**Driverless scrubber-dryer for disinfecting floors**

**Who and why**
- Hospitals, stations and malls wash hard floors every night with dilute disinfectant, and lack night staff. They run the machines themselves, and their own mechanics repair them.

**What it must do**
- Scrub and dry at least 700 mm per pass; sweep to within 50 mm of both walls of a 1200 mm passage.
- Carry 140 L of clean solution and 170 L of dirty water.
- Travel at 1.5 m/s; work 4 hours per charge at a mean 1800 W, on 36 V.
- Climb short 10° ramps and cross 25 mm sills between areas.
- Be emptied and rinsed without tools wherever litter or dirty water collects.
- Be freed and pushed aside by one person when dead.

**Size and mass**
- Height 1350 mm at most when driving; length 1700 mm in any working position, for goods lifts.
- 400 kg without water.

**Safety**
- Stop short of people and stair edges from full speed on a wet floor (friction 0.25).
- Person detection and stopping to ISO 13849-1, performance level d.

**Existing dock, met nose first**
- Filling nozzle: 25 mm across, on the centreline, 803 mm up, 8 to 11 L/min.
- Two sprung charging contacts on the centreline, 290 and 332 mm up, 40 A.
- Floor gully: 1190 mm behind the dock's face, 110 mm left of centre.

**Volume and cost**
- 200 a year. Factory cost aim: €18,000, with tooling spread over 1,000 machines.

**Our shop**
- We assemble and test. In-house or nearby: casting, machining, forging, sheet metal, extrusion, welding, plastics moulding and forming, rubber, printing, gears, springs, tube work, coating and electronics.

**Design reasoning**

**What the numbers ask for**

I take 431 kg for the dry machine and 139 kg of water, so 570 kg. A 10° ramp then asks for 570 × 9.81 × sin 10° = 970 N, or 121 N·m at a wheel of 125 mm radius. Energy is simple: 1800 W for 4 h is 7.2 kWh, which is 200 Ah at 36 V. That battery weighs 70 kg, so everything else has to be light or do two jobs.

**One wheel that drives and steers**

Two driven rear wheels with castors in front would turn as tightly. But the water jets sit 602 mm behind the nose, and rear wheels would drive along the edge of the strip just wetted. They would also need two geared drives with brakes; one, with a small steering motor, should suit the cost aim better. So one front wheel, 420 mm behind the nose, drives and steers on floor not yet wetted in that pass. Two plain wheels follow at 1055 mm.

A 1 kW motor turns the wheel through a 30:1 gearbox: 3450 rpm gives 115 rpm, or 1.5 m/s. It gives 75 N·m continuously and 190 N·m at peak, so the ramp's 121 N·m is a short-time load. Holding there takes 121/30 = 4 N·m at the motor; the spring brake has 8 N·m.

For steering at rest I assume all 570 kg on the 80 mm tyre with friction 0.8: 5590 N × 0.8 × 0.08/√8 m = 127 N·m. The 200 W gearmotor and a 4:1 gear pair give 110 N·m rated and 220 N·m peak. A four-point slewing ring carries the welded yoke.

A rear stub axle may see half the weight, 2800 N, 45 mm from its leg. On 25 mm diameter that is 82 MPa, doubled to 164 MPa for sills, against a yield point of 305 MPa for normalised C45. The notch at the axle's shoulder is not in that: fatigue there is to be worked out, and its radius set.

**310 litres inside a lift's length**

Tanks end to end, 0.76 m wide and 0.4 m high, would take 1.02 m. Battery and electronics add 0.5 m, bumper and swung squeegee 0.23 m: 1.75 m, over the limit. A membrane in a shared tank saves volume but is hard to brush out. So the tanks are stacked: clean water low behind the battery, dirty water above both.

Both are rotationally moulded HDPE, which takes disinfectant and needs only a simple mould. The vacuum motor can pull 18 kPa, nearly 12 kN on the recovery tank's roof, so six moulded columns join floor and roof. Its 230 mm neck opens by hand knobs, a strainer basket lifts out, and a hand hole opens through the tail.

**Sweep, scrub, dry**

Two disc brushes could scrub the width but would push litter ahead. Two contra-rotating rollers, 800 mm long, throw it into a tray. Each has a 500 W motor and a 3:1 belt, giving 1000 rpm. The two ends of the deck share the same parts, turned round. Side brushes reach 1160 mm across.

For sills the deck rises 60 mm on parallel links. With 46 kg on a 239 mm arm and a 94 mm lever, the actuator needs about 1150 N at the top; it has 1500 N. The deck's sheet metal is stainless steel. The natural rubber blades and aluminium bearing housings are still to be tried in the buyer's disinfectant.

The squeegee trails behind the rear tyres, so it dries their tracks too. It swings ±12°, because its ends pass close behind the tyres. A preloaded spring slide behind its lift actuator yields if someone steps on the raised beam.

**Skins and frame for 200 a year**

Injection moulds for shells about a metre across cannot be repaid by 1,000 machines. Hood, tail shell and side covers are 4 mm ABS, vacuum formed over one-sided tools and routed. Nose cover and side panels curve one way only, so they are laser cut flat and draped hot. Injection moulding is kept for small trim that is too deep or detailed to form from sheet.

The frame is S235: a 10 mm plate, laser cut and tapped, with sawn tubes welded on. Cast aluminium rear hubs are machined only at rim, faces and bore. Steering gear and pinion are hobbed C45.

**Seeing and stopping**

A safety scanner in the nose has a protective field reaching 1100 mm. Dry, the brake gives 8 × 30/0.125 = 1920 N. With 129 kg added for the rotor's inertia, ½ × 699 × 1.5²/1920 = 0.41 m, plus 0.15 m for 0.1 s of delay. Wet, I estimate 0.87 m. Two far drop sensors therefore meet the floor 980 mm ahead of the front wheel; three near ones at 545 mm or more serve below 1 m/s. A bumper edge backs them up. The safety relay cuts the brake's supply and the drive's torque. A lidar on the roof navigates over the body.

**Wires and hoses that move**

Electronics stand in a front bay under a drip roof, behind removable walls. Traction leads drop through the slewing ring as 360 mm of loose fine-stranded wire and take the steering as twist. Deck and actuators have free cable loops. Cleaning motors, pump and valves unplug. The 38 mm suction hose bends with the squeegee.

**Building and mending it**

The welded frame comes first, then the bench-built steered drive, lifts, bumper, wheels and side brushes. Battery, electronics, side covers, tanks and mast follow, then the finished deck, shells, nose and doors. The squeegee goes on last, by two knobs. Rollers slide out sideways once a door with two knobs is off, and the tray unhooks by hand.

**Check against the brief**

- Cleaning width: met; 800 mm scrubbed, 970 mm dried, 20 mm left at each wall. Drying in tight turns is to be tested, since the swing is limited.
- Water: clean narrowly missed, about 139 L to the overflow, and automatic filling stops at 130 L. Room for 10 L more is still to be found. Dirty: just 170 L as drawn, up to the standpipe's top, where the float shuts the suction. Moulded 1 % small all round, the tank loses 5 L, so it must grow by that. The float's 50 mm ball weighs 31 g and so floats 24 mm deep; at 12 g it would float 14 mm deep and shut 10 mm too low. The level switch trips sooner, and only sends the machine home.
- Speed: met, 1.5 m/s.
- Four hours: to be tested when new, missed later; 7.2 kWh leaves no reserve for ageing. A 250 Ah battery may fade to 80 %, but adds 18 kg. Built like this one it would stand 62 mm taller, where the door leaves 13 mm, so denser cells must be found.
- Ramp: motor and brake suffice for short ramps. Grip is the limit: on the level the driven wheel carries about half the weight, but on the climb, with the centre of mass some 0.5 m up, only 0.49 − 0.17 × 0.5/0.635 = 0.36 of it. That needs friction 0.5, so wet ramps are missed and dry ones are to be tested. To hold on wet ones, both rear wheels need hand-released spring brakes, which are still to be worked out. Downhill the controller keeps to 0.5 m/s: even with all wheels braked, a wet 10° ramp leaves only 0.25 × cos 10° − sin 10° = 0.07 of the weight for stopping. That takes 0.23 m from 0.5 m/s, but 0.8 m from 1 m/s, more than the near drop sensors allow. The two pins under the bumper end 55 mm up, since a 10° ramp stands 47 mm high under them when the front wheel meets its foot.
- Sills: missed from rest. Half the weight, 2800 N, acts 75 mm from a 25 mm edge and asks for 210 N·m, against a peak of 190 N·m. The rear wheels ask for 2800 × 78/110 = 2000 N, or 250 N·m. So the drive needs a higher peak and more grip, unless the buyer agrees that a machine halted there backs off first, which is still to be asked. At a run, to be tested.
- Rinsing without tools: met for tray, rollers, squeegee, basket, recovery tank, side brushes and suction hose. Each side brush hangs on three hand knobs, where screws would need a key. Tightened to 1 N·m, they press its disc on with 3 × 1/(0.2 × 0.006) = 2500 N; friction of 0.2 at 28 mm radius then carries 14 N·m, against the motor's peak of 12 N·m. Reaching them under the parked machine is to be tested. A lever clamp frees the hose at the squeegee, where a worm clamp would need a screwdriver, and it is flushed down from the tank's neck.
- Dead machine: a lever frees the brake, and about 110 N should move it on the level, to be tested. That is rolling alone: if it dies at work, the deck's 46 kg, side brushes and blades drag too. How to raise deck and squeegee without power is still to be worked out. The steering hand wheel sits behind the nose cover's five screws. The screws guard live parts and stay, but their key is clipped inside the left battery door, which opens by hand. The handles leave about 37 mm for fingers at their middle; 20 mm lower, they would leave only 18 mm.
- Height: 1350 mm as drawn, the limit itself, so any excess in frame or mast misses it; the lidar's column must be shortened by their tolerance. Length: met, about 1550 of 1700 mm with the squeegee swung.
- Mass: missed, an estimated 431 kg. The main plate alone is about 72 kg. At 5 mm, if stiff enough, it saves 36 kg, but the larger battery takes back 18 kg. That leaves 413 kg before the rear brakes, so more must go.
- Stopping: to be tested; the wet estimate leaves 230 mm before a person, less the scanner's error, and 110 mm before a stair edge, too little without rear brakes. Level d: the scanner is rated for it, the whole chain is to be assessed. In reverse it is missed, since no safety-rated sensor looks backwards; the tail needs a safety scanner and drop sensors.
- Dock: draining is to be tested; the spout ends 110 mm left of centre and 1190 mm behind the bumper's edge, as given. For that it is a formed hose that steps 25 mm forward, since straight down from its valve it would end 1215 mm behind that edge. Charging is to be tested: the contact bars, 108 × 26 mm, lie at the given heights but 23 mm behind the bumper's edge, so the sprung contacts must reach past it. Filling is missed unless the nozzle can tilt: the funnel stands square to the leaning nose, so its socket slopes about 17° down inwards. The socket must lie level; how its hose then drops some 70 mm within 100 mm, ahead of the tank, is still to be worked out.
- Cost: not costed; parts, labour and tooling must be summed against the €18,000 before release. The single drive, formed skins, laser-cut frame and repeated deck ends serve it; rear brakes, rear sensors and the larger battery raise it.

One more weak spot. Dirty water rides between about 0.78 and 1.05 m up on three wheels. It also lies about 0.22 m further forward than the clean water did, which brings the centre of mass 0.05 m nearer the front wheel, to 0.27 m behind it. There the line from front to rear wheel lies 0.27 × 0.415/0.635 = 0.18 m off the middle; with that centre taken 0.6 m up, the machine tips at 0.18/0.6 = 0.3 g sideways. A full stop on a dry floor brakes with 1920/699 = 2.75 m/s², or 0.28 g. That acts like a centre 0.28 × 0.6 = 0.17 m further forward, where only 0.065 m, or 0.11 g, is left. So the controller keeps bends to 0.05 g, and the route off cross slopes above 2°, which take another 0.035 g. The little that remains is for surging water, and tipping is to be tested, above all when stopping in a bend.

The shoulder cameras sit in housings bonded to the side panels. Each panel has an opening of 102 × 32 mm behind its camera, which comes out there once the panel is off; otherwise a failed one would mean changing the panel with its housing.

The model that follows still lacks the larger tanks and battery, the shorter lidar column, the rear brakes and sensors, the thinner main plate and the level filling socket. Its release waits for all of these, the tipping test, the level d assessment and every other point left open above. Must it climb wet ramps?

design.py (build123d, millimetres) builds the pieces and their assembly, and ends with product, the parts list, where each made piece names the folder of its shop programs. Its other words: bodies: what moves as one, the first standing still; joins: how the copies of a body hold; joints: a tree, each at 0 in the pose drawn; stops: copies that meet at the end of a range; loops: pins that close a linkage; couples: gears, screws, belts and cables; rolls: how it runs on the floor; springs: their two ends; cables: drawn only; order: each copy with the way it comes from, and how far; show: about six seconds of the product at work; along: threaded on before the wire is fixed; carries: the load of its use; yearly: how many are made in a year; spec: the ratings, loads, sizes and flows of such a product; drives: what moves each axis; harnesses: wires and cables with their ends, holds and runs, cut to length. Part 1 of 6:

FILE: design.py
"""Driverless floor scrubber-dryer: a tricycle with two side brushes, two rollers and a trailing squeegee.

x runs from the nose to the tail, the robot's left is -y. Of two copies, the first is the left one.
"""
import math
from functools import cache

from build123d import *


X, Y, Z = Vector(1, 0, 0), Vector(0, 1, 0), Vector(0, 0, 1)
SIDES = (-1, 1)
UP, DOWN = (Align.CENTER, Align.CENTER, Align.MIN), (Align.CENTER, Align.CENTER, Align.MAX)
CUT, KEEP = Mode.SUBTRACT, Mode.INTERSECT
WASHER, PIN_NUT = (6.4, 12, 1.6), (8, 13, 6.8)  # ISO 7089 M6, ISO 4032 M8
RIVET_NUTS = {5: (7, 10, 1, 12, 5.5), 6: (9, 13, 1.5, 14, 6.5)}  # hole, head, its height, length under it, thread
RIVET_HOLE, RIVET_HEAD = ({d: sizes[k] for d, sizes in RIVET_NUTS.items()} for k in (0, 2))
SHOULDER_SCREWS = {10: (8, 12, 16), 16: (12, 18, 24), 20: (16, 22, 30)}  # ISO 7379: thread, its length, head
PITCH = {3: 0.5, 4: 0.7, 5: 0.8, 6: 1, 8: 1.25, 10: 1.5, 12: 1.75, 16: 2, 20: 2.5, 92: 4}
STEER_X, AXLE_X = 420, 1055
BUSH_FLANGE, BUSH_L, PIVOT_PLAY, PIVOT_PIN = 1, 10, 1, 12  # flanged bushes to ISO 3547, the play beside each, and its pin's shoulder
PIVOT_GAP = BUSH_FLANGE + PIVOT_PLAY

# ---- Black covers
WALL, TRIM_WALL, SEAM = 4, 3, 2
TAIL_X, DOOR_Y, TAIL_Y, TAIL_R = 1315, 442, 452, 42
BELT_Z, NOSE_LOW, TAIL_LOW, PAINT_GAP = 665, 218, 170, 0.2
NOSE_R, NOSE_TURN, NOSE_FLAT, CORNER_R, DRAFT, NOSE_END = 1000, 16.4, 8, 209, 3, 278
FACET_AT, FACET_R, FACET_W = (1860, -60), 1238, 48  # the slanted band that widens the tail
HATCH_X, HATCH_Z, NOTCH_X = 737, 395, 354  # battery door: rear edge, sill, finger notch
SKIRT_X, SKIRT_TOP, SKIRT_LOW = 968, 298, 120  # deck door
ARCH_R, DOOR_T = 152, 1.5
STRIP_Z, STRIP_H, STRIP_END = 611, 30, 66  # the light ends where the nose has turned 66 degrees
WINDOW_Z, WINDOW_W, WINDOW_H = 510, 260, 94
CONTACT_Z, CONTACT_W, CONTACT_H, STUD_Y = (332, 290), 108, 26, 35
DOCK_EYE_Z, SONAR_Z, SONAR_TURN, SONAR_PITCH = 395, 531, 10.8, 26
NOSE_SCREW_Z, CHIN_SCREW_Z = (437, 572), 248  # with its five screws out the nose draws off forward, and the hood stays on
CONTACT_BACK = 16  # the contacts stay on the frame
REAR_SCREW_Y, REAR_SONAR_Y = (-340, 0, 340), 100
TAIL_LAMP_Z, SOUNDER_Z, SOUNDER_L = 581, 470, 20

# ---- White shells. Control rows of a Bezier blend: z, nose x, tail x, half width, radii of nose, corner and tail; facet x, length and step
DOME = ((655, 1, 1315, 442.5, 1000, 212, 42, 852, 66, 10),
        (761, 12, 1309, 436, 1000, 212, 46, 955, 72, 11),
        (851, 42, 1307, 426, 1000, 212, 52, 1070, 66, 9),
        (971, 83, 1292, 444, 1000, 210, 64, 1190, 50, 0.4),
        (1073, 157, 1306, 394, 940, 198, 84, 1100, 40, 0.4),
        (1125, 272, 1212, 300, 820, 165, 108, 1030, 40, 0.4))
LID = ((1120, 272, 1300, 300, 820, 163, 100), (1160, 335, 1250, 252, 720, 145, 95), (1189, 510, 1120, 150, 420, 95, 70), (1192, 740, 950, 30, 100, 20, 15))
ROOF = ((1120, 400, 1208, 300, 820, 160, 106), (1166, 430, 1180, 258, 760, 150, 100), (1207, 520, 1150, 190, 560, 120, 85), (1209, 700, 1085, 50, 160, 35, 30))
LEDGE_Z, LID_X, ROOF_X = 1125, 812, 822
SEAM_FOOT = 680  # the seams run upright below this
HOOD_SEAM = ((634, SEAM_FOOT), (756, 895), (960, 1110))  # x, z on an arc
PANEL_SEAM = ((853, SEAM_FOOT), (1060, 888), (1078, 960), (1010, 1110))
ROOF_WELL = (855, 1125, 170)  # opening under the roof cap
PANEL_SCREW_AT, PANEL_PROUD = ((656, 692), (834, 961), (841, 692), (1036, 885)), 0.2
BEZEL_Z, BEZEL_R, BEZEL_TOP, BEZEL_NECK = 845, 108, 1003, 56
NOSE_CAMERA_AT, FILL_Z, FLAP_D = ((979, 0), (906, 25)), 803, 100  # cameras: height, downward look
CAMERA_DEPTH, CAMERA_EAR, FUNNEL_D, FUNNEL_SEAT, FUNNEL_L, FUNNEL_RING = 20, 42, 84, 7, 78, 36
POD_AT, POD_Y, POD_LEAN = (1002, 1008), 456, 22
BLISTER_AT = (772, 703)
LIDAR_X, LIDAR_Z, LIDAR_D, PEDESTAL_TOP = 925, 1270, 109, 1294
STOP_AT, KEY_AT = (1010, -156), (1088, -10)
BUTTON_X = (960, 1010, 1055)  # reset, brake release and steering by hand, across from the stop button
HANDLE_FEET, HANDLE_D, HANDLE_RISE, HANDLE_BEND = ((1144, 312), (1262, 284)), 16, 62, 20
HANDLE_PAD_R, HANDLE_PAD_T = 22, 8
TAIL_LUG_X, TAIL_LUG_Y, TAIL_SCREW_Z = 1309, 330, 680  # the tail shell's lower edge is screwed to the frame under the handles
HINGE_X, HINGE_Z, HINGE_Y, LID_OPEN = 806, 1175, 50, 60

# ---- Frame
PLATE_Z, PLATE_T, PLATE_Y, PLATE_END = 360, 10, 430, 1295
FLOOR_Z = PLATE_Z + PLATE_T
RAIL_Y, RAIL_W, RAIL_H, RAIL_X = 160, 40, 60, (150, 1270)
TUBE, POST_X, POST_Y, TOP_Z = 30, (295, 722, 1275), 404, 770
CROSS_X, REAR_BAR_Z, SLIDE_X = (395, 620), (400, 640), (520, 672)  # the rear slide also stops the clean tank
LEG_Y, LEG_T, LEG_W = 370, 25, 80
HOOP_X, HOOP_D, HOOP_BEND, TUBE_WALL = (870, 1050), 25, 100, 2
MAST_Z, MAST_T, FOOT_Z = LEDGE_Z - WALL, 6, TOP_Z + RIVET_HEAD[6]
HOOP_PATH = ((POST_Y, FOOT_Z + MAST_T), (POST_Y, 840), (340, MAST_Z - MAST_T - HOOP_D / 2))  # y, z
MAGNET_L, HATCH_MAGNET_Z, SKIRT_MAGNET_Z, SKIRT_LUG_X = 20, (465, 600), (248, 285), (310, 929)  # a deck door's flange hooks over its upper magnets
CLEAT_L, CLEAT_H, CLEAT_T = 50, 25, 3
GROMMET_AT = ((170, 75), (290, 260), (330, 108), (STEER_X, 0), (1156, 0))  # nose, brushes, rails, steering, rear bay
OPENING_X, OPENING_Y = ((740, 1000), (1110, 1250)), (215, 365)  # openings in the plate under the clean tank
CLEAT_Z, CLEAT_REACH = 630, (DOOR_Y - WALL - POST_Y, TAIL_Y - WALL - POST_Y)

# ---- Bumper
BUMPER_Z, BUMPER_T, BUMPER_END, BUMPER_RAIL_D = 158, 5, 312, 22
BUMPER_RAIL = (9, 970, 14.5, 40, 200)  # x of its front, radius and turn there, straight, corner radius
BUMPER_POST_AT = ((105, 65), (235, 215))
FEELER_AT, FEELER_TIP = (150, 362), 55  # clear of a 10 degree ramp, which stands 47 high there when the front wheel meets it
FEELER_BUFFER = 15  # rubber that lets a struck pin fold away
# The drop sensors look forward over the rail and meet the floor 650 and 545 ahead of the front wheel, the outer two beyond the rear tyres' tracks
DROP_TURN, DROP_AT, DROP_LOOK = 33, (52, 238), 40  # the nose's turn at the outer two; distance inside the nose, and height; downward look
FAR_TURN, FAR_AT, FAR_LOOK = 11, (52, 222), 19  # two more meet it 980 ahead, and must see it for the full speed

# ---- Wheels
DRIVE_R, DRIVE_W = 125, 80
WHEEL_R, WHEEL_W, TRACK, RIM_R = 135, 70, 830, 114
WHEEL_BEARING_Z, HUB_PARTING = (-27, 0), 8
HUB_BORES = ((46, -40, 0), (51.98, WHEEL_BEARING_Z[0], 40), (55, 15, 17.15))  # diameter, from, to: shoulder, N7 seat for two 6205, groove to DIN 472
LEAD_IN_L, LEAD_IN_RISE = 2, 0.7  # at the seat's mouth, for the cap's O-ring, to ISO 3601-2
MODULE, GEAR_TEETH, PINION_TEETH, GEAR_Z, GEAR_T = 2.5, 88, 22, 312, 20
PINION_X = STEER_X - MODULE * (GEAR_TEETH + PINION_TEETH) / 2
TOOTH_PLAY, SLEW_BORE, PINION_BORE = 0.15, 60, 16
RING_BORE, GEAR_SPIGOT = 64, 4  # the gear is centred in the slewing ring, H7/g6
RELEASE_Y, RELEASE_TURN, RELEASE_R = 126, 8, 54  # the brake's hand release
KEY, KEY_DEPTH, KEYWAY, KEYWAY_DEPTH = 5, 3, 5.05, 2.3  # DIN 6885, keyway D10
YOKE_T, YOKE_Y, WHEEL_RATIO, STEER_RATIO = 12, 52, 30, 60
STEER_LOCK, STEER_STOP_R, STOP_HEAD, SQUARE_BAR = 95, 96, 18, 20  # the head of an M12 screw meets two blocks
SLEW_PCD, YOKE_PCD, DRIVE_PCD, WHEEL_PCD = 150, 90, 156, 80

# ---- Side brushes
BRUSH_X, BRUSH_Y, BRUSH_R, BRUSH_Z = 380, 385, 195, 96
ARM_Z, ARM_W, ARM_T, SPRING_D, SPRING_WIRE = 140, 80, 4, 18, 1.6
# Weight and spring put 50 N on the bristles, and a brush follows floor and wear 17 up and 17 down
ARM_PIVOT, ARM_STOP_Y, ARM_SPRING_Y, BRIDGE_Z, ARM_FLOAT = (190, 166), 320, 280, 200, 5

# ---- Roller deck; x from its middle
DECK_X, ROLLER_X, ROLLER_R, ROLLER_L = 745, 80, 75, 800
DECK_HALF, DECK_TOP, DECK_T, END_Y, END_T, END_HALF, END_LOW, END_TOP = 162, 162, 3, 404, 5, 168, 22, 182
GUARD_Y, GUIDE_X, GUIDE_Y, GUIDE_Z = 439, (-137, -101), 432, 120
APRON_X, APRON_L, APRON_Z, APRON_PITCH = (-77, 83), 156, 42, 96  # the skirts on idler door and belt guard, and their screws
APRON_STAND = GUARD_Y - END_Y - 2 * END_T
SPACER_AT = ((14, 70), (154, 70), (154, 148), (14, 150))
DOOR_STUD_AT, DOOR_DOWEL_AT = (44, 160), (72, 140)  # to each side of the roller's axis, and height
HOUSING_L, SHAFT_SEAL, SPINDLE_REACH, ROLLER_PLAY = 28, (22, 32, 7), 62, 2.5  # the seal is to DIN 3760, the play is at each end of a roller
SEAL_LEAD_D, SEAL_LEAD = 19.5, 25  # the cone that opens the seal's lip, to DIN 3760; its small end still backs a 6003
BELT_PITCH, SMALL_TEETH, LARGE_TEETH, BELT_SPAN, PULLEY_Y, PULLEY_W = 5, 20, 60, 141.4, 414, 18  # HTD 5M, 490 long
MOTOR_Z = ROLLER_R + BELT_SPAN
GUARD_TOP, RIM_X, RIM_W, RIM_JOINT = MOTOR_Z + 14, 4, 29.8, 100
JET_X, JET_Y, FEED_Y = -143, range(-350, 351, 100), 60
JET_Z, BARB_D = DECK_TOP + 7.5, 11.5
TRAY_W, TRAY_T, CHUTE_T, CHUTE_TOP, TRAY_MAGNET_T = 724, 1, 1.5, 138, 3
# The tray hangs on two headed pegs under the open chute. Lifted over their heads and drawn 13 to the left, it comes down onto the floor,
# however high the deck stands, and slides out there 8 clear of the rear tyre
TRAY_X, TRAY_Z = (163, 200, 224), (18, 32, 60)  # front, mouth and back; floor, knee and top
PEG_AT, PEG_D, PEG_HEAD, PEG_L, PEG_EYE, CHUTE_PLAY = (180, 73), 6, 9, 11, 12, 2
CHUTE_Y = (CHUTE_PLAY + CHUTE_T - TRAY_W / 2, TRAY_W / 2 + TRAY_T + TRAY_MAGNET_T)
LINK_X, LINK_Z, LINK_DROP, LINK_Y, LINK_T = 980, (235, 280), 45, 126, 8
DECK_EYE, SQUEEGEE_EYE, ANCHOR, ACTUATOR_Y = (1050, 210), (1022, 239), (1149, 330), 62  # pins of the lift actuators
# An actuator runs from one end switch to the other. Out, it holds the deck 60 up or the squeegee 10 degrees up, 10 clear of the covers.
# In, its pin lies free in a slot: the deck then floats from 13 below the floor to 30 above, the blades from 20 below to 35 above
ACTUATOR_SHUT, ACTUATOR_STROKE, LIFT_FLOAT = 150, 30, 18

# ---- Squeegee; radii about the centre of its curve
CURVE_X, CURVE_HALF, FRONT_R, BACK_R, BEAM_T, BEAM_Z, BEAM_LOW = 604, 37.7, 793, 831, 4, 55, 24
BEAM_HALF = 36.3  # the steel ends under the end rollers, 16 inside them, and only the blades run on
FRONT_BLADE_T, REAR_BLADE_T, STRAP_T, STRAP_Z = 3, 4, 2, 40
STRAP_TURNS = (-35, -25, -15, -5, 5, 15, 25, 35)
BEAM_R = (FRONT_R + BACK_R) / 2
KNOB_TURN, CASTER_TURN, END_ROLLER_TURN, CASTER_REACH, END_ROLLER_D = 5, 28, 35.2, 80, 88
END_ROLLER_PIN = 30  # roller and pin pass outside the tyre and under the covers, however the beam is swung, rolled and lifted
CASTER_D, CASTER_TRAIL = 50, 24  # a wheel swivels all round, 6 clear of the rear strap
BLADE_SET = 6  # the blades are drawn straight; at work the beam sinks so far onto its casters, and lays them over by 40 degrees
CRADLE_AT, CRADLE_TOP, SWING_X, SWING, STOP_REACH, TRAIL_Z = (1010, 77), 92, 1035, 12, 37, 95
HUB_D, HUB_PIN, HUB_PIN_D, HUB_THREAD, HUB_PLAY = 35, 50, 20, 16, 0.25
HUB_BUSH_WALL, HUB_BUSH_L, HUB_BUSH_RIM = 1.5, 16.5, 5  # flanged bushes to ISO 3547
ROLL_X, ROLL, ROLL_HALF, CARRIER_Z = 1280, 2, 57, 93  # the beam rolls with the floor until its carrier meets the block's ends
# The squeegee's actuator is anchored on a slide, behind which a spring is preloaded to 1.5 times the lifting force of 210 N.
# A foot on the raised beam pushes the slide back with 170 N and has it on its casters at 270, where arm and swing pin bear 350
RELIEF_X, RELIEF_TRAVEL, RELIEF_PIN, RELIEF_SPRING_D, RELIEF_WIRE, RELIEF_SPRING_L = ANCHOR[0] + 31, 28, 120, 25, 3.6, 105

# ---- Tanks, battery and electronics
TANK_WALL, CLEAN_X, CLEAN_Y, BAY_X, BAY_Y = 6, (692, 1281), 380, 1125, 180  # 9 clear of the frame, for a moulding tolerance of 1 %
FLUTE_X, FLUTE_Y, FLUTE_HALF, FLUTE_TURN = (860, 1020), 190, 45, 25
HAND_HOLE_AT, HAND_HOLE_D, HATCH_THREAD = (280, 490), 100, 92
OVERFLOW_AT, OVERFLOW_HOLE = (945, -25), 90  # in the middle of the water, where a slope leaves the level as it is; its way through the main plate
OVERFLOW_D, OVERFLOW_GAP = 63, 14  # nine times the inlet's area, and so far under the ceiling, which gives under a full recovery tank
PACKER_T, PACKER_L = (16, 12), 660  # on the cross bars; the recovery tank's floor, and the clean tank's roof under it, fall by 1 degree to the drain
FALL = (PACKER_T[0] - PACKER_T[1]) / (CROSS_X[1] - CROSS_X[0])
CLEANOUT_AT, CLEANOUT_X, CLEANOUT_D, CLEANOUT_HOLE = (-55, 856), (1234, 1306), 110, 134  # a hand hole through the tail, between drain and inlet
BASKET_X, BASKET_Y, BASKET_Z, BASKET_W, INLET_Z, HANGER_TOP = (475, 635), -11, (955, 1114), 72, 1068, 1100  # the strainer basket lifts out through the neck
INLET_STUB_L, INLET_SPOUT_L, INLET_RISE = 84, 56, 35  # the inlet climbs into the neck, so that a full tank can't run back through it
RECOVERY_WALL, RECOVERY_X, RECOVERY_Y, RECOVERY_H, TANK_MOUTH_AT, TANK_MOUTH_D = 8, (200, 1258), 355, 310, (555, 12), 230
NECK_D, NECK_H, NECK_PLAY, LID_PCD, GASKET_T, LID_T = 280, 50, 8, 256, 3, 8  # the neck rises through the hood; the gasket as squeezed
BALL_D, BALL_AT, SEAT_D, SEAT_Z = 50, (60, 0, -50), 32, 20  # the float shut-off, from the standpipe's top
COLUMN_X, COLUMN_Y, COLUMN_D, GLAND_D = (CROSS_X[0], 715, 980), 115, (70, 40), 22
PORT_X, VACUUM_Y, DRAIN_Y, PIPE_D, PIPE_LOW, PIPE_TOP = 1190, 100, -110, 38, 730, 1052
STUB_OUT, DUCT_Z, HOSE_BEND, HOSE_WALL, HOSE_LAP = 34, 685, 40, 4, 24
VACUUM_X, PUMP_X, VALVE_X, INLET_AT = 1205, 875, 850, (-80, 712)
OUTLET_X, OUTLET_Y, WATER_Z, RAIL_HOLE = 770, 335, PLATE_Z - 35, 25  # the strainer hangs behind the right deck door, and its hose passes through the rail
STRAINER_REACH, PUMP_REACH, VALVE_REACH, JET_BARB_H = 42, 48, 40, 26  # to the tips of the hose tails
DRAIN_TOP, BRANCH_Z, BRANCH_REACH = 170, 112, 62  # the drain valve's inlet, and its branch for the hand hose
GULLY_X = 1165  # 1190 behind the bumper's edge
HAND_HOSE_X, HAND_HOSE_Y, HAND_HOSE_TOP, HAND_HOSE_BEND, CLIP_Z, RIB_PITCH = 1344, -175, 1060, 100, 920, 12
BATTERY_X, BATTERY_Y, BATTERY_Z, BATTERY_H = (455, 675), 360, 400, 250
PANEL_X, PANEL_T, PANEL_Y, PANEL_TOP, CLINCH_HOLE = 442, 3, 385, 689, 5.4
COVER_X, COVER_T, COVER_H, COVER_SCREW_Z = (160, 470), 2, 254, (420, CLEAT_Z)  # roof and side walls of the electronics bay; a wall comes out through its door
BOARD_LIFT, BOARD_T = 10, 1.6
UNITS = {"Servo drive": (110, 610, 150, 100, 55), "Fuse block": (305, 425, 120, 40, 45), "Contactor": (305, 510, 70, 46, 70), "Converter": (-85, 642, 70, 60, 32),
         "Computer": (-262, 600, 210, 140, 60), "Safety relay": (-85, 450, 90, 100, 75), "Router": (-85, 565, 70, 70, 26)}  # y, z, width, height, depth
BOARDS = {"Motor board": (122, 455, 180, 130), "Control board": (-255, 450, 200, 110)}  # y, z, width, height
SOCKET_BAY = (300, 600, 116, 90)  # the battery's sockets: y, z, width, height
CHANNELS = {"BRUSH_R": (-80, 2.8), "ROLLER_F": (-60, 17), "VACUUM": (-32, 14), "PUMP": (-12, 0.8), "WATER": (-1, 0.25), "DRAIN": (10, 0.25),
            "DECK": (22, 1.5), "SQUEEGEE": (34, 1.5), "ROLLER_R": (56, 17), "BRUSH_L": (77, 2.8)}  # the motor board's outputs from J3 on: place along it, amps
LIFTS, HEAVY, SWEEPERS = ("DECK", "SQUEEGEE"), ("ROLLER_F", "VACUUM", "ROLLER_R"), ("BRUSH_R", "BRUSH_L")
SENSED = HEAVY + SWEEPERS
LOGIC = ["GND", "READY", *[f"{name}_{way}" for name in CHANNELS for way in (("UP", "DOWN") if name in LIFTS else ("ON",))], *[f"{name}_AMPS" for name in SENSED], "GND"]


def sensor_pins(*names):
    return [net for name in names for net in ("+5V", name, "GND")]


CONTROL_PINS = {"J1": ["+24V", "GND"], "J2": ["PC_24V", "GND", "CAN_H", "CAN_L"], "J3": LOGIC, "J4": ["CAN_H", "CAN_L", "GND", "LOGIC_24V"], "J5": ["AUX_24V", "GND", "SAFE", "RESET"],
                "J6": [*sensor_pins("SONAR1", "SONAR2", "SONAR3", "SONAR4", "DOCK"), "AUX_24V", "LIGHT"],
                "J7": [*sensor_pins("SONAR5", "SONAR6"), "LEVEL1", "GND", "LEVEL3", "GND", "AUX_24V", "TAIL", "AUX_24V", "SOUNDER"],
                "J8": ["LEVEL2", "GND", "LEFT", "RIGHT", "GND"]}


# ---- Places
def at(point, way=Z, across=None):
    """A place whose z points along way."""
    return Location(Plane(origin=point, z_dir=way, x_dir=across))


def axis_of(place):
    return Plane(place).z_dir


def ring(pcd, count, z=0, start=0):
    return [Rot(0, 0, start + 360 * k / count) * Pos(pcd / 2, 0, z) for k in range(count)]


def grid(xs, ys, z=0):
    return [Pos(x, y, z) for y in ys for x in xs]


def within(frames, places):
    return [frame * place for frame in frames for place in places]


def flipped(places):
    return [place * Rot(180, 0, 0) for place in places]


def lifted(places, by):
    return [place * Pos(0, 0, by) for place in places]


def both(value):
    return -value, value


def nose_point(turn, out=0, run=0):
    """Plan of the nose, right half: the point where it has turned so far, run on along its tangent and moved outward."""
    way = lambda a: Vector(-math.cos(math.radians(a)), math.sin(math.radians(a)))
    centre, radius = Vector(NOSE_R, 0), NOSE_R
    if turn > NOSE_TURN:
        centre, radius = centre + way(NOSE_TURN) * (NOSE_R - CORNER_R) + way(NOSE_TURN + 90) * NOSE_FLAT, CORNER_R
    return centre + way(turn) * (radius + out) + way(turn + 90) * run


def on_nose(side, turn, z, run=0):
    p, q = nose_point(turn, 0, run), nose_point(turn, 1, run)
    return at((p.X, side * p.Y, z), (q.X - p.X, side * (q.Y - p.Y), 0), Z)


def on_skin(rows, point, way, across=Y):
    """Where a line from point along way leaves a shell; z is the shell's normal."""
    spot, normal = max(shell_body(rows).find_intersection_points(Axis(point, way)), key=lambda hit: hit[0].dot(way))
    return at(spot, normal, across - normal * across.dot(normal))


def under_skin(rows, place, clear):
    """The place below one on a shell's skin, clear of the inner face by so much; z points inward."""
    inner = max(shell_body(rows, WALL).find_intersection_points(Axis(place)), key=lambda hit: hit[0].dot(axis_of(place)))[0]
    return place * at((0, 0, -(inner - place.position).length - clear), -Z)


def on_curve(radius, turn, z):
    return Rot(0, 0, turn) * Pos(radius, 0, z)


def fall_z(x):
    """The height at which the recovery tank's underside lies."""
    return TOP_Z + PACKER_T[1] + FALL * (CROSS_X[1] + SQUARE_BAR / 2 - x)


# ---- Features
def block(x0, x1, y0, y1, z0, z1, mode=Mode.ADD):
    with Locations(((x0 + x1) / 2, (y0 + y1) / 2, (z0 + z1) / 2)):
        Box(abs(x1 - x0), abs(y1 - y0), abs(z1 - z0), mode=mode)


def rod(d, z0, z1, places=(Pos(),), mode=Mode.ADD):
    with Locations(*lifted(places, min(z0, z1))):
        Cylinder(d / 2, abs(z1 - z0), align=UP, mode=mode)


def holes(d, places, depth):
    rod(d, 0, -depth, places, CUT)


def blind_threads(d, places, depth):
    """Tapped holes, with the tap drill three pitches deeper."""
    holes(d, places, depth)
    holes(round(d - PITCH[d] + 0.01, 1), places, depth + 3 * PITCH[d])


def outline(plane, corners):
    """A polygon; a third number rounds that corner."""
    with BuildSketch(plane) as sketch:
        with BuildLine():
            Polyline([c[:2] for c in corners], close=True)
        make_face()
        for c in corners:
            if len(c) > 2:
                fillet(sketch.vertices().sort_by_distance(c[:2])[0], c[2])
    return sketch.sketch


def mirrored(half):
    """Corners of one half, followed by their images across the first axis."""
    return [*half, *[(c[0], -c[1], *c[2:]) for c in reversed(half)]]


def plate(plane, corners, t, mode=Mode.ADD):
    """A plate that lies evenly about the plane."""
    extrude(outline(plane, corners), amount=t / 2, both=True, mode=mode)


def spin(corners, mode=Mode.ADD):
    """A section (radius, z) revolved about z."""
    revolve(outline(Plane.XZ, corners), Axis.Z, mode=mode)


def shaft(z, *steps, edge=0.5):
    """Diameters and lengths in a row from z upward, with the ends chamfered."""
    corners = [(0, z), (steps[0][0] / 2 - edge, z)]
    for k, (d, length) in enumerate(steps):
        corners += [(d / 2, z + edge * (k == 0)), (d / 2, z + length - edge * (k == len(steps) - 1))]
        z += length
    spin([*corners, (steps[-1][0] / 2 - edge, z), (0, z)])


def fold(plane, points, t, width, r=None):
    """Sheet bent along points, which lie on its right-hand face; r is the inner radius."""
    r, points = r or 1.5 * t, [Vector(p) for p in points]
    lefts = [Z.cross((b - a).normalized()) for a, b in zip(points, points[1:])]
    near, far = [], []
    for p, a, b in zip(points, [lefts[0], *lefts], [*lefts, lefts[-1]]):
        q, bend = p + (a + b) * (t / (1 + a.dot(b))), a.cross(b).Z
        near.append((p.X, p.Y, r + t * (bend > 0))[:2 + (a is not b)])
        far.append((q.X, q.Y, r + t * (bend < 0))[:2 + (a is not b)])
    plate(plane, near + far[::-1], width)


def slot(plane, a, b, width, depth, mode=CUT):
    with BuildSketch(plane) as sketch:
        SlotCenterPoint(((a[0] + b[0]) / 2, (a[1] + b[1]) / 2), b, width)
    extrude(sketch.sketch, amount=depth / 2, both=True, mode=mode)


def pad(place, w, h, r, z0, z1, mode=Mode.ADD):
    """A rounded rectangle from z0 to z1 of a place."""
    extrude(patch(place * Pos(0, 0, z0), w, h, r), amount=z1 - z0, dir=axis_of(place), mode=mode)


def cone(d0, d1, z0, z1, places, mode=Mode.ADD):
    with Locations(*lifted(places, z0)):
        Cone(d0 / 2, d1 / 2, z1 - z0, align=UP, mode=mode)


def barbs(tips):
    """The barb at the tip of each tail for a hose of 10 bore."""
    cone(BARB_D, 9.5, -6, 0, tips)
    rod(BARB_D, -6.5, -6, tips)


def patch(place, w, h, r):
    with BuildSketch(Plane(place)) as sketch:
        RectangleRounded(w, h, r)
    return sketch.sketch


def box_tube(w, h, wall, length):
    pad(Pos(), w, h, 1.5 * wall, 0, length)
    pad(Pos(), w - 2 * wall, h - 2 * wall, 0.5 * wall, 0, length, CUT)


def nose_line(out, end):
    """The nose's plan as a line, from one side round to the other."""
    side = 90 - DRAFT
    run = (end - nose_point(side, out).X) / math.cos(math.radians(DRAFT))
    right = [nose_point(NOSE_TURN, out), nose_point(NOSE_TURN, out, NOSE_FLAT), nose_point(50, out), nose_point(side, out), nose_point(side, out, run)]
    left = [Vector(p.X, -p.Y) for p in right]
    with BuildLine() as line:
        ThreePointArc(left[0], (-out, 0), right[0])
        for p in (left, right):
            Line(p[0], p[1])
            ThreePointArc(*p[1:4])
            Line(p[3], p[4])
    return line.wire()


def rail_line():
    x, front_r, turn, flat, corner_r = BUMPER_RAIL
    with BuildLine() as line:
        front = CenterArc((x + front_r, 0), front_r, 180 - turn, 2 * turn)
        for s, end, way in ((1, front @ 0, -(front % 0)), (-1, front @ 1, front % 1)):
            straight = Line(end, end + way * flat)
            corner = JernArc(straight @ 1, way, corner_r, s * (turn + DRAFT - 90))
            Line(corner @ 1, corner @ 1 + corner % 1 * (BUMPER_END - (corner @ 1).X))
    return line.wire()


def nose_slab(out, end, z0, z1, mode=Mode.ADD):
    line = nose_line(out, end)
    face = Face(Wire([*line.edges(), Edge.make_line(line @ 0, line @ 1)]))
    extrude(Pos(0, 0, z0) * face, amount=z1 - z0, dir=Z, mode=mode)


def nose_band(inner, outer, end, z0, z1):
    nose_slab(outer, end, z0, z1)
    nose_slab(inner, end + 1, z0, z1, CUT)


def curved_strip(r0, r1, z0, z1, half=BEAM_HALF):
    section = outline(Plane.XZ.rotated((0, 0, -half)), [(r0, z0), (r1, z0), (r1, z1), (r0, z1)])
    revolve(section, Axis.Z, 2 * half)


def gear_outline(teeth):
    """Involute teeth of 20 degrees, the first on +x."""
    pitch = MODULE * teeth / 2
    base, root, tip = pitch * math.cos(math.radians(20)), pitch - 1.25 * MODULE, pitch + MODULE
    roll = lambda r: math.tan(a := math.acos(min(base / r, 1))) - a
    half = lambda r: (math.pi * MODULE / 2 - TOOTH_PLAY) / (2 * pitch) + roll(pitch) - roll(r)
    spot = lambda k, side, r: Vector(r, 0).rotate(Axis.Z, 360 * k / teeth + side * math.degrees(half(r)))
    low, edges = max(base, root), []
    for k in range(teeth):
        for side in SIDES:
            edges.append(Edge.make_three_point_arc(*(spot(k, side, r) for r in (low, 0.6 * low + 0.4 * tip, tip))))
            if low > root:
                edges.append(Edge.make_line(spot(k, side, root), spot(k, side, low)))
        edges += [Edge.make_line(spot(k, -1, tip), spot(k, 1, tip)), Edge.make_line(spot(k, 1, root), spot(k + 1, -1, root))]
    return Face(Wire(edges))


def shell_section(z, nose, tail, half, nose_r, corner_r, tail_r, facet_x=0, facet_l=0, step=0):
    turn = math.asin((half - corner_r) / (nose_r - corner_r))
    x, y, flank, wide = nose + nose_r * (1 - math.cos(turn)), nose_r * math.sin(turn), nose + nose_r - (nose_r - corner_r) * math.cos(turn), half + step
    with BuildSketch(Plane.XY.offset(z)) as sketch:
        with BuildLine():
            ThreePointArc((x, -y), (nose, 0), (x, y))
            for s in SIDES:
                RadiusArc((x, s * y), (flank, s * half), s * corner_r)
                facet = [(facet_x, s * half), (facet_x + facet_l, s * wide)] if step else []
                Polyline((flank, s * half), *facet, (tail - tail_r, s * wide))
                RadiusArc((tail - tail_r, s * wide), (tail, s * (wide - tail_r)), s * tail_r)
            Line((tail, wide - tail_r), (tail, tail_r - wide))
        make_face()
    return sketch.sketch


def blend(rows, t):
    n = len(rows) - 1
    return [sum(math.comb(n, k) * t ** k * (1 - t) ** (n - k) * v for k, v in enumerate(column)) for column in zip(*rows)]


@cache
def shell_body(rows, inset=0, count=13):
    """The solid under a white shell's skin, or the one that lies inset below it."""
    sections = []
    for k in range(count):
        a, b = blend(rows, k / (count - 1)), blend(rows, k / (count - 1) + 0.001)
        leans = [math.atan2(abs(b[i] - a[i]), b[0] - a[0]) for i in (1, 2, 3)]
        lean = (min(leans) + max(leans)) / 2
        d, drop = inset * math.cos(lean), inset * math.sin(lean)
        sections.append(shell_section(a[0] - drop, a[1] + d, *(v - d for v in a[2:7]), *a[7:]))
    with BuildPart() as body:
        loft(sections)
        if rows == DOME and inset > 0:
            split(bisect_by=Plane.XY.offset(LEDGE_Z - inset), keep=Keep.BOTTOM)
    return body.part


@cache
def shell_skin(rows):
    with BuildPart() as skin:
        add(shell_body(rows))
        add(shell_body(rows, WALL), mode=CUT)
    return skin.part


def hood_zone(grow):
    """Side view of all that lies ahead of the hood's seam."""
    seam = [(x + grow, z) for x, z in HOOD_SEAM]
    with BuildSketch(Plane.XZ) as sketch:
        with BuildLine():
            ThreePointArc(*seam)
            Polyline(seam[2], (seam[2][0], 1200), (-50, 1200), (-50, 600), (seam[0][0], 600), seam[0])
        make_face()
    return sketch.sketch


def tail_zone(grow):
    """Side view of all that lies behind the side panel's seam."""
    x, z = HOOD_SEAM[2][0] + SEAM, HOOD_SEAM[2][1]
    corners = [(PANEL_SEAM[0][0], 600), PANEL_SEAM[0], *[(*p, 20) for p in PANEL_SEAM[1:]], (x, z), (x, 1200), (1400, 1200), (1400, 600)]
    edge = outline(Plane.XZ, corners).face().outer_wire()
    return Face(edge.offset_2d(grow) if grow else edge)


def teardrop(grow):
    """Front view of the sensor bezel."""
    r, neck, top = BEZEL_R + grow, BEZEL_NECK + grow, BEZEL_TOP + grow
    y, z = r * math.cos(math.radians(21)), BEZEL_Z + r * math.sin(math.radians(21))
    with BuildSketch(Plane.YZ) as sketch:
        with BuildLine():
            ThreePointArc((-y, z), (0, BEZEL_Z - r), (y, z))
            FilletPolyline((y, z), (neck, top), (-neck, top), (-y, z), radius=18 + grow)
        make_face()
    return sketch.sketch


def well(x0, x1, half):
    return patch(Pos((x0 + x1) / 2, 0, LEDGE_Z), x1 - x0, 2 * half, 40)


def neck_opening():
    with BuildSketch(Plane(Pos(*TANK_MOUTH_AT, LEDGE_Z))) as sketch:
        Circle(NECK_D / 2 + NECK_PLAY)
    return sketch.sketch


# ---- Where things sit. A screw's place is under its head, with z toward the driver.
FLANK, FLANK_RUN = 90 - DRAFT, 18
NOSE_SCREWS = [on_nose(s, FLANK, z, FLANK_RUN) for s in SIDES for z in NOSE_SCREW_Z] + [at((0, 0, CHIN_SCREW_Z), -X)]
SIDE_SONARS = [on_nose(s, FLANK, SONAR_Z, FLANK_RUN) for s in SIDES]
FRONT_SONARS = [on_nose(s, SONAR_TURN, SONAR_Z) * Pos(0, 0, -0.3) * Rot(0, 0, 90) for s in SIDES]
REAR_SONARS = [at((TAIL_X, y, SONAR_Z + 50), X, Y) for y in both(REAR_SONAR_Y)]
SONARS = FRONT_SONARS + SIDE_SONARS + REAR_SONARS
TAIL_LAMP, SOUNDER = (at((TAIL_X, 0, z), X, Y) for z in (TAIL_LAMP_Z, SOUNDER_Z))
SIGNAL_NUTS = flipped(lifted([TAIL_LAMP, SOUNDER], -WALL))
SONAR_HEADS = grid(both(SONAR_PITCH / 2), [0])
DOCK_EYE = at((0, 0, DOCK_EYE_Z), -X)
CONTACTS = [at((-2, 0, z), X, Y) for z in CONTACT_Z]
CONTACT_STUDS = within(CONTACTS, grid(both(STUD_Y), [0], 10))
CONTACT_NUTS = lifted(CONTACT_STUDS, 8 + WASHER[2])
CONTACT_SCREWS, CHIN_SPACER = [at((CONTACT_BACK + BUMPER_T, y, sum(CONTACT_Z) / 2), X) for y in both(14)], at((CONTACT_BACK, 0, CHIN_SCREW_Z), -X)
LOW_LIDAR = Pos(58, 0, WINDOW_Z - WINDOW_H / 2)
LOW_LIDAR_SCREWS = flipped(grid([0], both(20), -3))
REAR_SCREWS = [at((TAIL_X, y, z), X) for z in REAR_BAR_Z for y in REAR_SCREW_Y]
KEY_CLIP = at((560, DOOR_T - DOOR_Y, 560), Y, X)  # on the left battery door's inner face
FLOOR_CLEATS = [at((x, s * (y - WALL), FLOOR_Z), Z, -s * Y) for s in SIDES for x, y in ((440, DOOR_Y), (600, DOOR_Y), (1150, TAIL_Y))]
POST_CLEATS = [at((x + way * (TUBE / 2 + RIVET_HEAD[6]), s * (y - WALL), CLEAT_Z), way * X, -s * Y)
               for s in SIDES for x, y, way in ((POST_X[1], DOOR_Y, 1), (POST_X[2], TAIL_Y, -1))]
HOOD_EDGES = [on_skin(DOME, place.position - axis_of(place) * 50, axis_of(place), -Z) for s in SIDES for place in [on_nose(s, 62, BELT_Z + 20)]]
SHELL_GUIDES = [*[under_skin(DOME, edge, 0.1) * at((20, 0, -WALL), -Z, X) for edge in HOOD_EDGES], *[at((1150, s * TAIL_Y, BELT_Z), s * Y, Z) for s in SIDES]]
CLEAT_HOLES = grid(CLEAT_REACH, [0], CLEAT_T)
FLOOR_CLEAT_SCREWS, POST_CLEAT_SCREWS = within(FLOOR_CLEATS, CLEAT_HOLES[:1]), [cleat * hole for cleat, hole in zip(POST_CLEATS, 2 * CLEAT_HOLES)]
HATCH_MAGNETS, SKIRT_MAGNETS = ([at((x, s * (y - DOOR_T - MAGNET_L), z), s * Y) for s in SIDES for x in xs for z in zs]
                                for xs, y, zs in ((POST_X[:2], DOOR_Y, HATCH_MAGNET_Z), (SKIRT_LUG_X, TAIL_Y, SKIRT_MAGNET_Z)))

PANEL_SCREWS = [on_skin(DOME, (x, 0, z), s * Y, -X if k < 2 else X) for s in SIDES for k, (x, z) in enumerate(PANEL_SCREW_AT)]
BLISTERS = [on_skin(DOME, (BLISTER_AT[0], 0, BLISTER_AT[1]), s * Y, X) * Pos(0, 0, 0.35) for s in SIDES]
PODS = [at((POD_AT[0], s * POD_Y, POD_AT[1]), s * Y, Z.rotate(Axis.Y, -POD_LEAN)) for s in SIDES]
NOSE_CAMERAS = [at(on_skin(DOME, (600, 0, z), -X).position + X * (16 - look / 4), (-X).rotate(Axis.Y, -look), Y) for z, look in NOSE_CAMERA_AT]
CAMERAS = NOSE_CAMERAS + PODS
CAMERA_SCREWS = flipped(within(CAMERAS, grid(both(CAMERA_EAR), [0], -CAMERA_DEPTH - 2)))
FILL_PORT = on_skin(DOME, (600, 0, FILL_Z), -X)
STOP_BUTTON, KEY_SWITCH, *BUTTONS, STEER_SWITCH = (on_skin(ROOF, (x, y, LEDGE_Z), Z) * Pos(0, 0, PAINT_GAP / 4) for x, y in (STOP_AT, KEY_AT, *[(x, -STOP_AT[1]) for x in BUTTON_X]))
HANDLE_SEATS = [on_skin(DOME, (x, s * y, 700), Z) for s in SIDES for x, y in HANDLE_FEET]
HANDLE_PADS = [under_skin(DOME, seat, clear) for seat, clear in zip(HANDLE_SEATS, 2 * (0.1, 0.25))]
HANDLE_SCREWS = lifted(HANDLE_PADS, HANDLE_PAD_T)
SWITCH_NUTS = [under_skin(ROOF, STOP_BUTTON, 0.3), under_skin(ROOF, KEY_SWITCH, 0.7), *[under_skin(ROOF, button, 0.3) for button in (*BUTTONS, STEER_SWITCH)]]
TAIL_SCREWS = [at(on_skin(DOME, (1200, y, TAIL_SCREW_Z), X).position + X * 0.3, X) for y in both(TAIL_LUG_Y)]
LEDGE_SCREWS = grid((845, 1000, 1110), both(200), LEDGE_Z)
HINGE_SCREWS = grid([HINGE_X - 4], both(25), LEDGE_Z + 3)
HINGE_PINS = [at((HINGE_X, s * HINGE_Y, HINGE_Z), s * Y) for s in SIDES]
LIDAR = Pos(LIDAR_X, 0, LIDAR_Z)
LIDAR_SCREWS = ring(118, 4, 4, 45)
PEDESTAL_SCREWS = grid([80], both(16), TRIM_WALL)

POSTS = {x: [at((x, s * POST_Y, FLOOR_Z), Z, -s * X) for s in SIDES] for x in POST_X}
FOOT_X = (HOOP_X[0] - 45, sum(HOOP_X) / 2, HOOP_X[1] + 45)
MAST_SCREWS = grid(FOOT_X, both(POST_Y), FOOT_Z + MAST_T)
COVER_SCREWS = [at((POST_X[0] + TUBE / 2 + RIVET_HEAD[6] + COVER_T, y, z), X) for y in both(POST_Y) for z in COVER_SCREW_Z]
FRAME_NUTS = lifted(HATCH_MAGNETS + lifted(POST_CLEAT_SCREWS, -CLEAT_T) + lifted(MAST_SCREWS, -MAST_T) + lifted(COVER_SCREWS, -COVER_T), -RIVET_HEAD[6])
REAR_NUTS = lifted(REAR_SCREWS, -WALL - RIVET_HEAD[5])
BUMPER_POSTS = [Pos(x, s * y, BUMPER_Z + BUMPER_T) for s in SIDES for x, y in BUMPER_POST_AT]
BUMPER_TOP_BOLTS = lifted(BUMPER_POSTS, FLOOR_Z - BUMPER_Z - BUMPER_T)
BUMPER_LOW_BOLTS = flipped(lifted(BUMPER_POSTS, -BUMPER_T))
RAIL_Z = BUMPER_Z + BUMPER_T + BUMPER_RAIL_D / 2
RAIL_LINE = Pos(0, 0, RAIL_Z) * rail_line()
RAIL_ENDS = [at(RAIL_LINE @ 0, -(RAIL_LINE % 0)), at(RAIL_LINE @ 1, RAIL_LINE % 1)]
FEELERS = grid([FEELER_AT[0]], both(FEELER_AT[1]), BUMPER_Z)
EDGE_SCREWS = [on_nose(s, 85, BUMPER_Z - 18) * Pos(0, 0, 21) for s in SIDES]
DROP_FEET = [at(place.position, Z, -axis_of(place)) for s in (-1, 0, 1) for place in [on_nose(s, abs(s) * DROP_TURN, 0)]]
FAR_FEET = [at(place.position, Z, -axis_of(place)) for s in SIDES for place in [on_nose(s, FAR_TURN, 0)]]
DROP_SEAT, FAR_SEAT = (at((x, 0, z), X.rotate(Axis.Y, -look), Y) for (x, z), look in ((DROP_AT, DROP_LOOK), (FAR_AT, FAR_LOOK)))
DROP_SENSORS = within(DROP_FEET, [DROP_SEAT]) + within(FAR_FEET, [FAR_SEAT])
RAIL_GROMMETS = [at((OUTLET_X, RAIL_Y + s * RAIL_W / 2, WATER_Z), -s * Y) for s in SIDES]
GROMMETS = [Pos(x, y, PLATE_Z) for x, half in GROMMET_AT for y in sorted(set(both(half)))]

STEERING = Pos(STEER_X, 0, 0)
STEER_STOPS = [Rot(0, 0, s * STEER_LOCK) * Pos(STEER_STOP_R + 2, s * (STOP_HEAD + SQUARE_BAR) / 2, 0) for s in SIDES]
DRIVE = at((STEER_X, 0, DRIVE_R), Y, X)
SLEW_BOLTS = ring(SLEW_PCD, 6, FLOOR_Z, 30)
SLEW_DOWEL = Pos(-SLEW_PCD / 2, 0, FLOOR_Z)  # toward the pinion, where it sets the gears' centre distance
RELEASE = Pos(0, 0, RELEASE_Y) * Rot(0, 0, -45)  # on the drive; its handle points up and back, and is reached through the right deck door
RELEASE_PIVOT, RELEASE_BOSS = RELEASE * at((0, 0, 0), Y), RELEASE * at((RELEASE_R + 10, 0, 0), X)
YOKE_BOLTS = flipped(ring(YOKE_PCD, 6, GEAR_Z - YOKE_T))
DRIVE_BOLTS = ring(DRIVE_PCD, 6, YOKE_Y + YOKE_T)
WHEEL_BOLTS = flipped(ring(WHEEL_PCD, 5, -32))
STEER_MOTOR = Pos(PINION_X, 0, FLOOR_Z)
STEER_SCREWS = grid(both(36), both(36), 10)
PINION_GUARD_SCREWS = flipped(grid([PINION_X], both(52), PLATE_Z - 4))
PINION = Pos(PINION_X, 0, GEAR_Z - 2) * Rot(0, 0, 180 / PINION_TEETH)
WHEELS = [at((AXLE_X, s * TRACK / 2, WHEEL_R), s * Y, X) * Rot(0, 0, 18) for s in SIDES]

ARMS = [Pos(BRUSH_X, 0, 0) * Rot(0, 0, a) for a in (180, 0)]
BRUSHES = within(ARMS, [Pos(0, BRUSH_Y, 0)])
BRUSH_MOTORS = grid([BRUSH_X], both(BRUSH_Y))  # both sockets face forward
ARM_LUG_X = ARM_W / 2 + PIVOT_GAP + LINK_T / 2
ARM_PIVOTS, ARM_STOPS = ([at((s * ARM_W / 2, y, ARM_PIVOT[1]), s * X) for s in SIDES] for y in (ARM_PIVOT[0], ARM_STOP_Y))
SPRING_SEATS = [Pos(0, ARM_SPRING_Y, ARM_Z + ARM_T), at((0, ARM_SPRING_Y, BRIDGE_Z), -Z)]
ARM_NUTS = flipped(lifted(ARM_PIVOTS + ARM_STOPS + SPRING_SEATS[:1], -ARM_T))
BRUSH_MOTOR_SCREWS = flipped(ring(50, 4, ARM_Z, 45))
BRUSH_SCREWS = flipped(ring(56, 3, BRUSH_Z - 8, 60))
HUB_SCREW = at((15, 0, BRUSH_Z + 19), X)

DECK = Pos(DECK_X, 0, 0)
ENDS = [DECK * Rot(0, 0, a) for a in (0, 180)]  # the left end drives the rear roller, the right end the front one


def on_end(x, z, y):
    return at((x, -y, z), -Y, X)


DRIVE_END, IDLE_END, MOTOR_END = on_end(ROLLER_X, ROLLER_R, END_Y), on_end(-ROLLER_X, ROLLER_R, END_Y + END_T), on_end(ROLLER_X, MOTOR_Z, END_Y)
HOUSING_HOLES, MOTOR_HOLES = ring(58, 3, 0, 90), ring(76, 4)
ROLLER_MOTORS = [at((DECK_X - s * ROLLER_X, s * END_Y, MOTOR_Z), s * Y, X) for s in SIDES]  # both sockets face forward
HOUSING_SCREWS = within([DRIVE_END, IDLE_END], lifted(HOUSING_HOLES, END_T))
ROLLER_MOTOR_SCREWS = within([MOTOR_END], lifted(MOTOR_HOLES, END_T))
END_SCREWS = [*lifted([DRIVE_END, MOTOR_END], PULLEY_Y + PULLEY_W + 2 - END_Y), IDLE_END * Pos(0, 0, 2)]
DOOR_STUDS, DOOR_DOWELS = ([on_end(x - ROLLER_X, z, END_Y + END_T) for x in both(half)] for half, z in (DOOR_STUD_AT, DOOR_DOWEL_AT))
JET_PLUG = on_end(JET_X, JET_Z, END_Y + END_T)  # taken out to flush or rod the jet bar
GUARD_SPACERS = [on_end(x, z, END_Y + END_T) for x, z in SPACER_AT]
GUARD_SCREWS = [on_end(x, z, GUARD_Y + 2) for x, z in SPACER_AT]
APRONS, APRON_HOLES = grid(APRON_X, [0]), [on_end(x, APRON_Z, GUARD_Y + 7) for x in both(APRON_PITCH / 2)]
SKIRT_SCREWS = within(APRONS, APRON_HOLES)

GUIDES = flipped(grid(GUIDE_X, [-GUIDE_Y], GUIDE_Z))
TRAY_MAGNET = at((TRAY_X[1] - 15, CHUTE_Y[1], TRAY_Z[1] + 4), -Y)
TRAY_PEGS = [at((PEG_AT[0], y, PEG_AT[1]), -Y) for y in (CHUTE_Y[0] - CHUTE_T, CHUTE_Y[1])]
LINK_PIVOTS = [at((LINK_X, s * (LINK_Y + LINK_T / 2), z), s * Y) for z in LINK_Z for s in SIDES]
DECK_PIVOTS = [at((DECK_X, s * (LINK_Y - LINK_T / 2 - PIVOT_GAP), z - LINK_DROP), s * Y) for z in LINK_Z for s in SIDES]
CRADLE_PIVOTS = [at((CRADLE_AT[0], s * (LINK_Y + LINK_T / 2), CRADLE_AT[1]), s * Y) for s in SIDES]
EYES = [Vector(x, s * ACTUATOR_Y, z) for s, (x, z) in zip(SIDES, (SQUEEGEE_EYE, DECK_EYE))]
ANCHORS = [Vector(ANCHOR[0], s * ACTUATOR_Y, ANCHOR[1]) for s in SIDES]
ACTUATORS = [at(a, e - a, Y.cross(e - a)) for a, e in zip(ANCHORS, EYES)]
ACTUATOR_PINS = [at(p, Y * p.Y, Z) for p in ANCHORS + EYES]
FORK_Y = 13.5  # middle of a lug beside an actuator's eye
RELIEF = at((RELIEF_X, -ACTUATOR_Y, ANCHOR[1]), X)

CURVE = Pos(CURVE_X, 0, 0)
BEAM_TOP = BEAM_Z + BEAM_T
KNOB_POSTS, CASTER_POSTS, END_PINS = ([on_curve(BEAM_R, a, BEAM_TOP) for a in both(turn)] for turn in (KNOB_TURN, CASTER_TURN, END_ROLLER_TURN))
CASTERS = [Pos((CURVE * on_curve(BEAM_R + CASTER_REACH, a, BLADE_SET)).position) for a in both(CASTER_TURN)]
CASTER_AXLES = within(CASTERS, [at((CASTER_TRAIL, 0, CASTER_D / 2), Y)])
FRONT_STRAP_SCREWS = [on_curve(FRONT_R - FRONT_BLADE_T - STRAP_T, a, STRAP_Z) * Rot(0, -90, 0) for a in STRAP_TURNS]
REAR_STRAP_SCREWS = [on_curve(BACK_R + REAR_BLADE_T + STRAP_T, a, STRAP_Z) * Rot(0, 90, 0) for a in STRAP_TURNS]
BEAM_ENDS = [on_curve(BEAM_R, s * (BEAM_HALF - 0.15), 0) * Rot(0, 0, 90 - 90 * s) for s in SIDES]  # y points outward
FLAP_SEAT = at((0, BEAM_T / 2 + FRONT_BLADE_T, STRAP_Z), Y)
FLAP_SEATS = within(BEAM_ENDS, [FLAP_SEAT])
SWING_PIN, ROLL_PIN = Pos(SWING_X, 0, CRADLE_TOP), at((ROLL_X, 0, CARRIER_Z + LINK_T + HUB_D / 2), X)
SPRING_POSTS, SPRING_PINS = grid([5], both(112)), grid([125], both(22), TRAIL_Z + LINK_T - CRADLE_TOP)
CENTRING = [[(SWING_PIN * Pos(p.position.X, p.position.Y, 19)).position for p in pair] for pair in zip(SPRING_POSTS, SPRING_PINS)]

BATTERY_BOLTS = grid(SLIDE_X, both(BATTERY_Y + 14), BATTERY_Z + 4)
PANEL_BOLTS = grid([PANEL_X - 22], (-340, -130, 130, 340), FLOOR_Z + PANEL_T)
ON_PANEL = {name: at((PANEL_X, y, z), -X, -Y) for name, (y, z, *_) in (UNITS | BOARDS).items()}
UNIT_HOLES = {name: grid([0], both(h / 2 + 7), 3) if name == "Servo drive" else grid(both(w / 2 + 6), [0], 3) for name, (_, _, w, h, _) in UNITS.items()}
BOARD_HOLES = {name: grid((5 - w / 2, 0, w / 2 - 5), both(h / 2 - 5)) for name, (_, _, w, h) in BOARDS.items()}
UNIT_SCREWS = [ON_PANEL[name] * hole for name in UNITS for hole in UNIT_HOLES[name]]
BOARD_POSTS = [ON_PANEL[name] * hole for name in BOARDS for hole in BOARD_HOLES[name]]
ROOF_SCREWS = grid([PANEL_X - 18], (-330, -130, 130, 330), PANEL_TOP + COVER_T)
SADDLES, SADDLE_EAR = [at((STEER_X, 41, GEAR_Z - YOKE_T), -Z, Y), at((PANEL_X, 0, 605), -X, Z)], Pos(16, 0, 3)  # they hold the traction leads at both ends of their twist
SADDLE_SCREWS = within(SADDLES, [SADDLE_EAR])
CLINCH_NUTS = flipped(lifted(UNIT_SCREWS + SADDLE_SCREWS[1:], -3 - PANEL_T) + lifted(ROOF_SCREWS, -COVER_T - PANEL_T))
IMU = Pos(190, -290, FLOOR_Z)
IMU_SCREWS = grid([0], both(28), 3)
VACUUM, DRAIN_VALVE = Pos(VACUUM_X, VACUUM_Y, FLOOR_Z), Pos(PORT_X, DRAIN_Y, FLOOR_Z)
VACUUM_FEET, DRAIN_SCREWS = ring(124, 3, 0, 60), grid([0], both(40), 4)
PUMP, VALVE = at((PUMP_X, FEED_Y, PLATE_Z), -Z, X), at((VALVE_X, -FEED_Y, PLATE_Z), -Z, X)
PUMP_SCREWS, VALVE_SCREWS = grid(both(30), both(42), 4), grid([0], both(28), 4)
FALL_PLANE = Plane((0, 0, fall_z(0)), z_dir=(FALL, 0, 1))
TANK_PORTS = [Pos(x, y, fall_z(x) - 1) for x, y in ((PORT_X, DRAIN_Y), (PORT_X, 0), (TANK_MOUTH_AT[0], VACUUM_Y))]  # drain, suction, vacuum
PIPE_FEET = [Pos(port.position.X, port.position.Y, PIPE_LOW) for port in TANK_PORTS]
DUCT_PORTS = [at((CLEAN_X[0], VACUUM_Y, DUCT_Z), -X), at((BAY_X, VACUUM_Y, DUCT_Z), X)]  # the vacuum duct passes through the clean tank
DUCT_LAPS, PIPE_LAPS = ([place.position for place in places] for places in (lifted(DUCT_PORTS, STUB_OUT - HOSE_LAP), lifted(PIPE_FEET, HOSE_LAP)))
DRAIN_HOSE = [Vector(PORT_X, DRAIN_Y, FLOOR_Z + DRAIN_TOP - HOSE_LAP), PIPE_LAPS[0]]
SPOUT = [Vector(x, DRAIN_Y, z) for x, z in ((PORT_X, FLOOR_Z - 50 + HOSE_LAP), (PORT_X, 240), (GULLY_X, 180), (GULLY_X, 70))]  # leads the water past the linkage into the dock's gully
BRANCH = at((0, 0, BRANCH_Z), (HAND_HOSE_X - PORT_X, HAND_HOSE_Y - DRAIN_Y, 0))
HAND_HOSE = [(DRAIN_VALVE * BRANCH * Pos(0, 0, BRANCH_REACH - HOSE_LAP)).position,
             *[Vector(HAND_HOSE_X, HAND_HOSE_Y, z) for z in (FLOOR_Z + BRANCH_Z, HAND_HOSE_TOP)]]  # empties the tank without power; stowed with its end above the water
TANK_ELBOW = [PIPE_LAPS[2], Vector(TANK_MOUTH_AT[0], VACUUM_Y, DUCT_Z), DUCT_LAPS[0]]
VACUUM_ELBOW = [DUCT_LAPS[1], Vector(VACUUM_X, VACUUM_Y, DUCT_Z), Vector(VACUUM_X, VACUUM_Y, FLOOR_Z + 202 - HOSE_LAP)]
HOSE_CLAMPS = [at(a, b - a) for line in (DRAIN_HOSE, TANK_ELBOW, VACUUM_ELBOW) for a, b in (line[:2], line[:-3:-1])] + [at(a, b - a) for a, b, *_ in (SPOUT, HAND_HOSE)]
TANK_MOUTH = Pos(*TANK_MOUTH_AT, TOP_Z + RECOVERY_H)
NECK_TOP, LID_STUDS = TANK_MOUTH * Pos(0, 0, NECK_H), ring(LID_PCD, 3)
SHUTOFF = PIPE_FEET[2] * Pos(0, 0, PIPE_TOP - PIPE_LOW) * Rot(0, 0, -40)
HAND_HOLE, OVERFLOW = at((CLEAN_X[1], *HAND_HOLE_AT), X), Pos(*OVERFLOW_AT, PLATE_Z - 15)
LEVEL_SWITCHES = [at((BAY_X, -52, 420), X), Pos(655, -180, TOP_Z + RECOVERY_H), at((BAY_X, -52, 735), X)]  # clean tank empty, recovery tank full, clean tank full
FILL_VALVE = at((CLEAN_X[0] - STUB_OUT, *INLET_AT), -X)
STRAINER = Pos(OUTLET_X, OUTLET_Y, FLOOR_Z + TANK_WALL - 36) * Rot(0, 0, -90)
JET_BARB = DECK * Pos(JET_X, -FEED_Y, DECK_TOP + 15)
STRAINER_TAIL = at((STRAINER_REACH, 0, -15), X)
PUMP_TAILS, VALVE_TAILS = ([at((s * reach, 0, PLATE_Z - WATER_Z), s * X) for s in SIDES] for reach in (PUMP_REACH, VALVE_REACH))
FEED_TAILS = [STRAINER * STRAINER_TAIL, *within([PUMP], PUMP_TAILS), *within([VALVE], VALVE_TAILS[::-1]), JET_BARB * Pos(0, 0, JET_BARB_H)]  # in the order of the flow
FEED_HOSTS = [f"{name}-1" for name in ("Strainer", "Pump", "Pump", "Water valve", "Water valve", "Jet barb")]
PLUMBING_SCREWS = within([PUMP], PUMP_SCREWS) + within([VALVE], VALVE_SCREWS) + within([DRAIN_VALVE], DRAIN_SCREWS)
CLEANOUT, INLET_SPOUT = at((CLEANOUT_X[1], *CLEANOUT_AT), X), at((BASKET_X[1] + LID_T, BASKET_Y, INLET_Z - 3), X, -Z) * Rot(0, INLET_RISE, 0)
MOUTHS = [CURVE * Pos(BEAM_R, 0, BEAM_TOP + 45), *flipped(PIPE_FEET[1:2]),
          PIPE_FEET[1] * at((0, 0, INLET_STUB_L), Z, -Y), INLET_SPOUT * Pos(0, 0, INLET_SPOUT_L)]  # z points into the hose
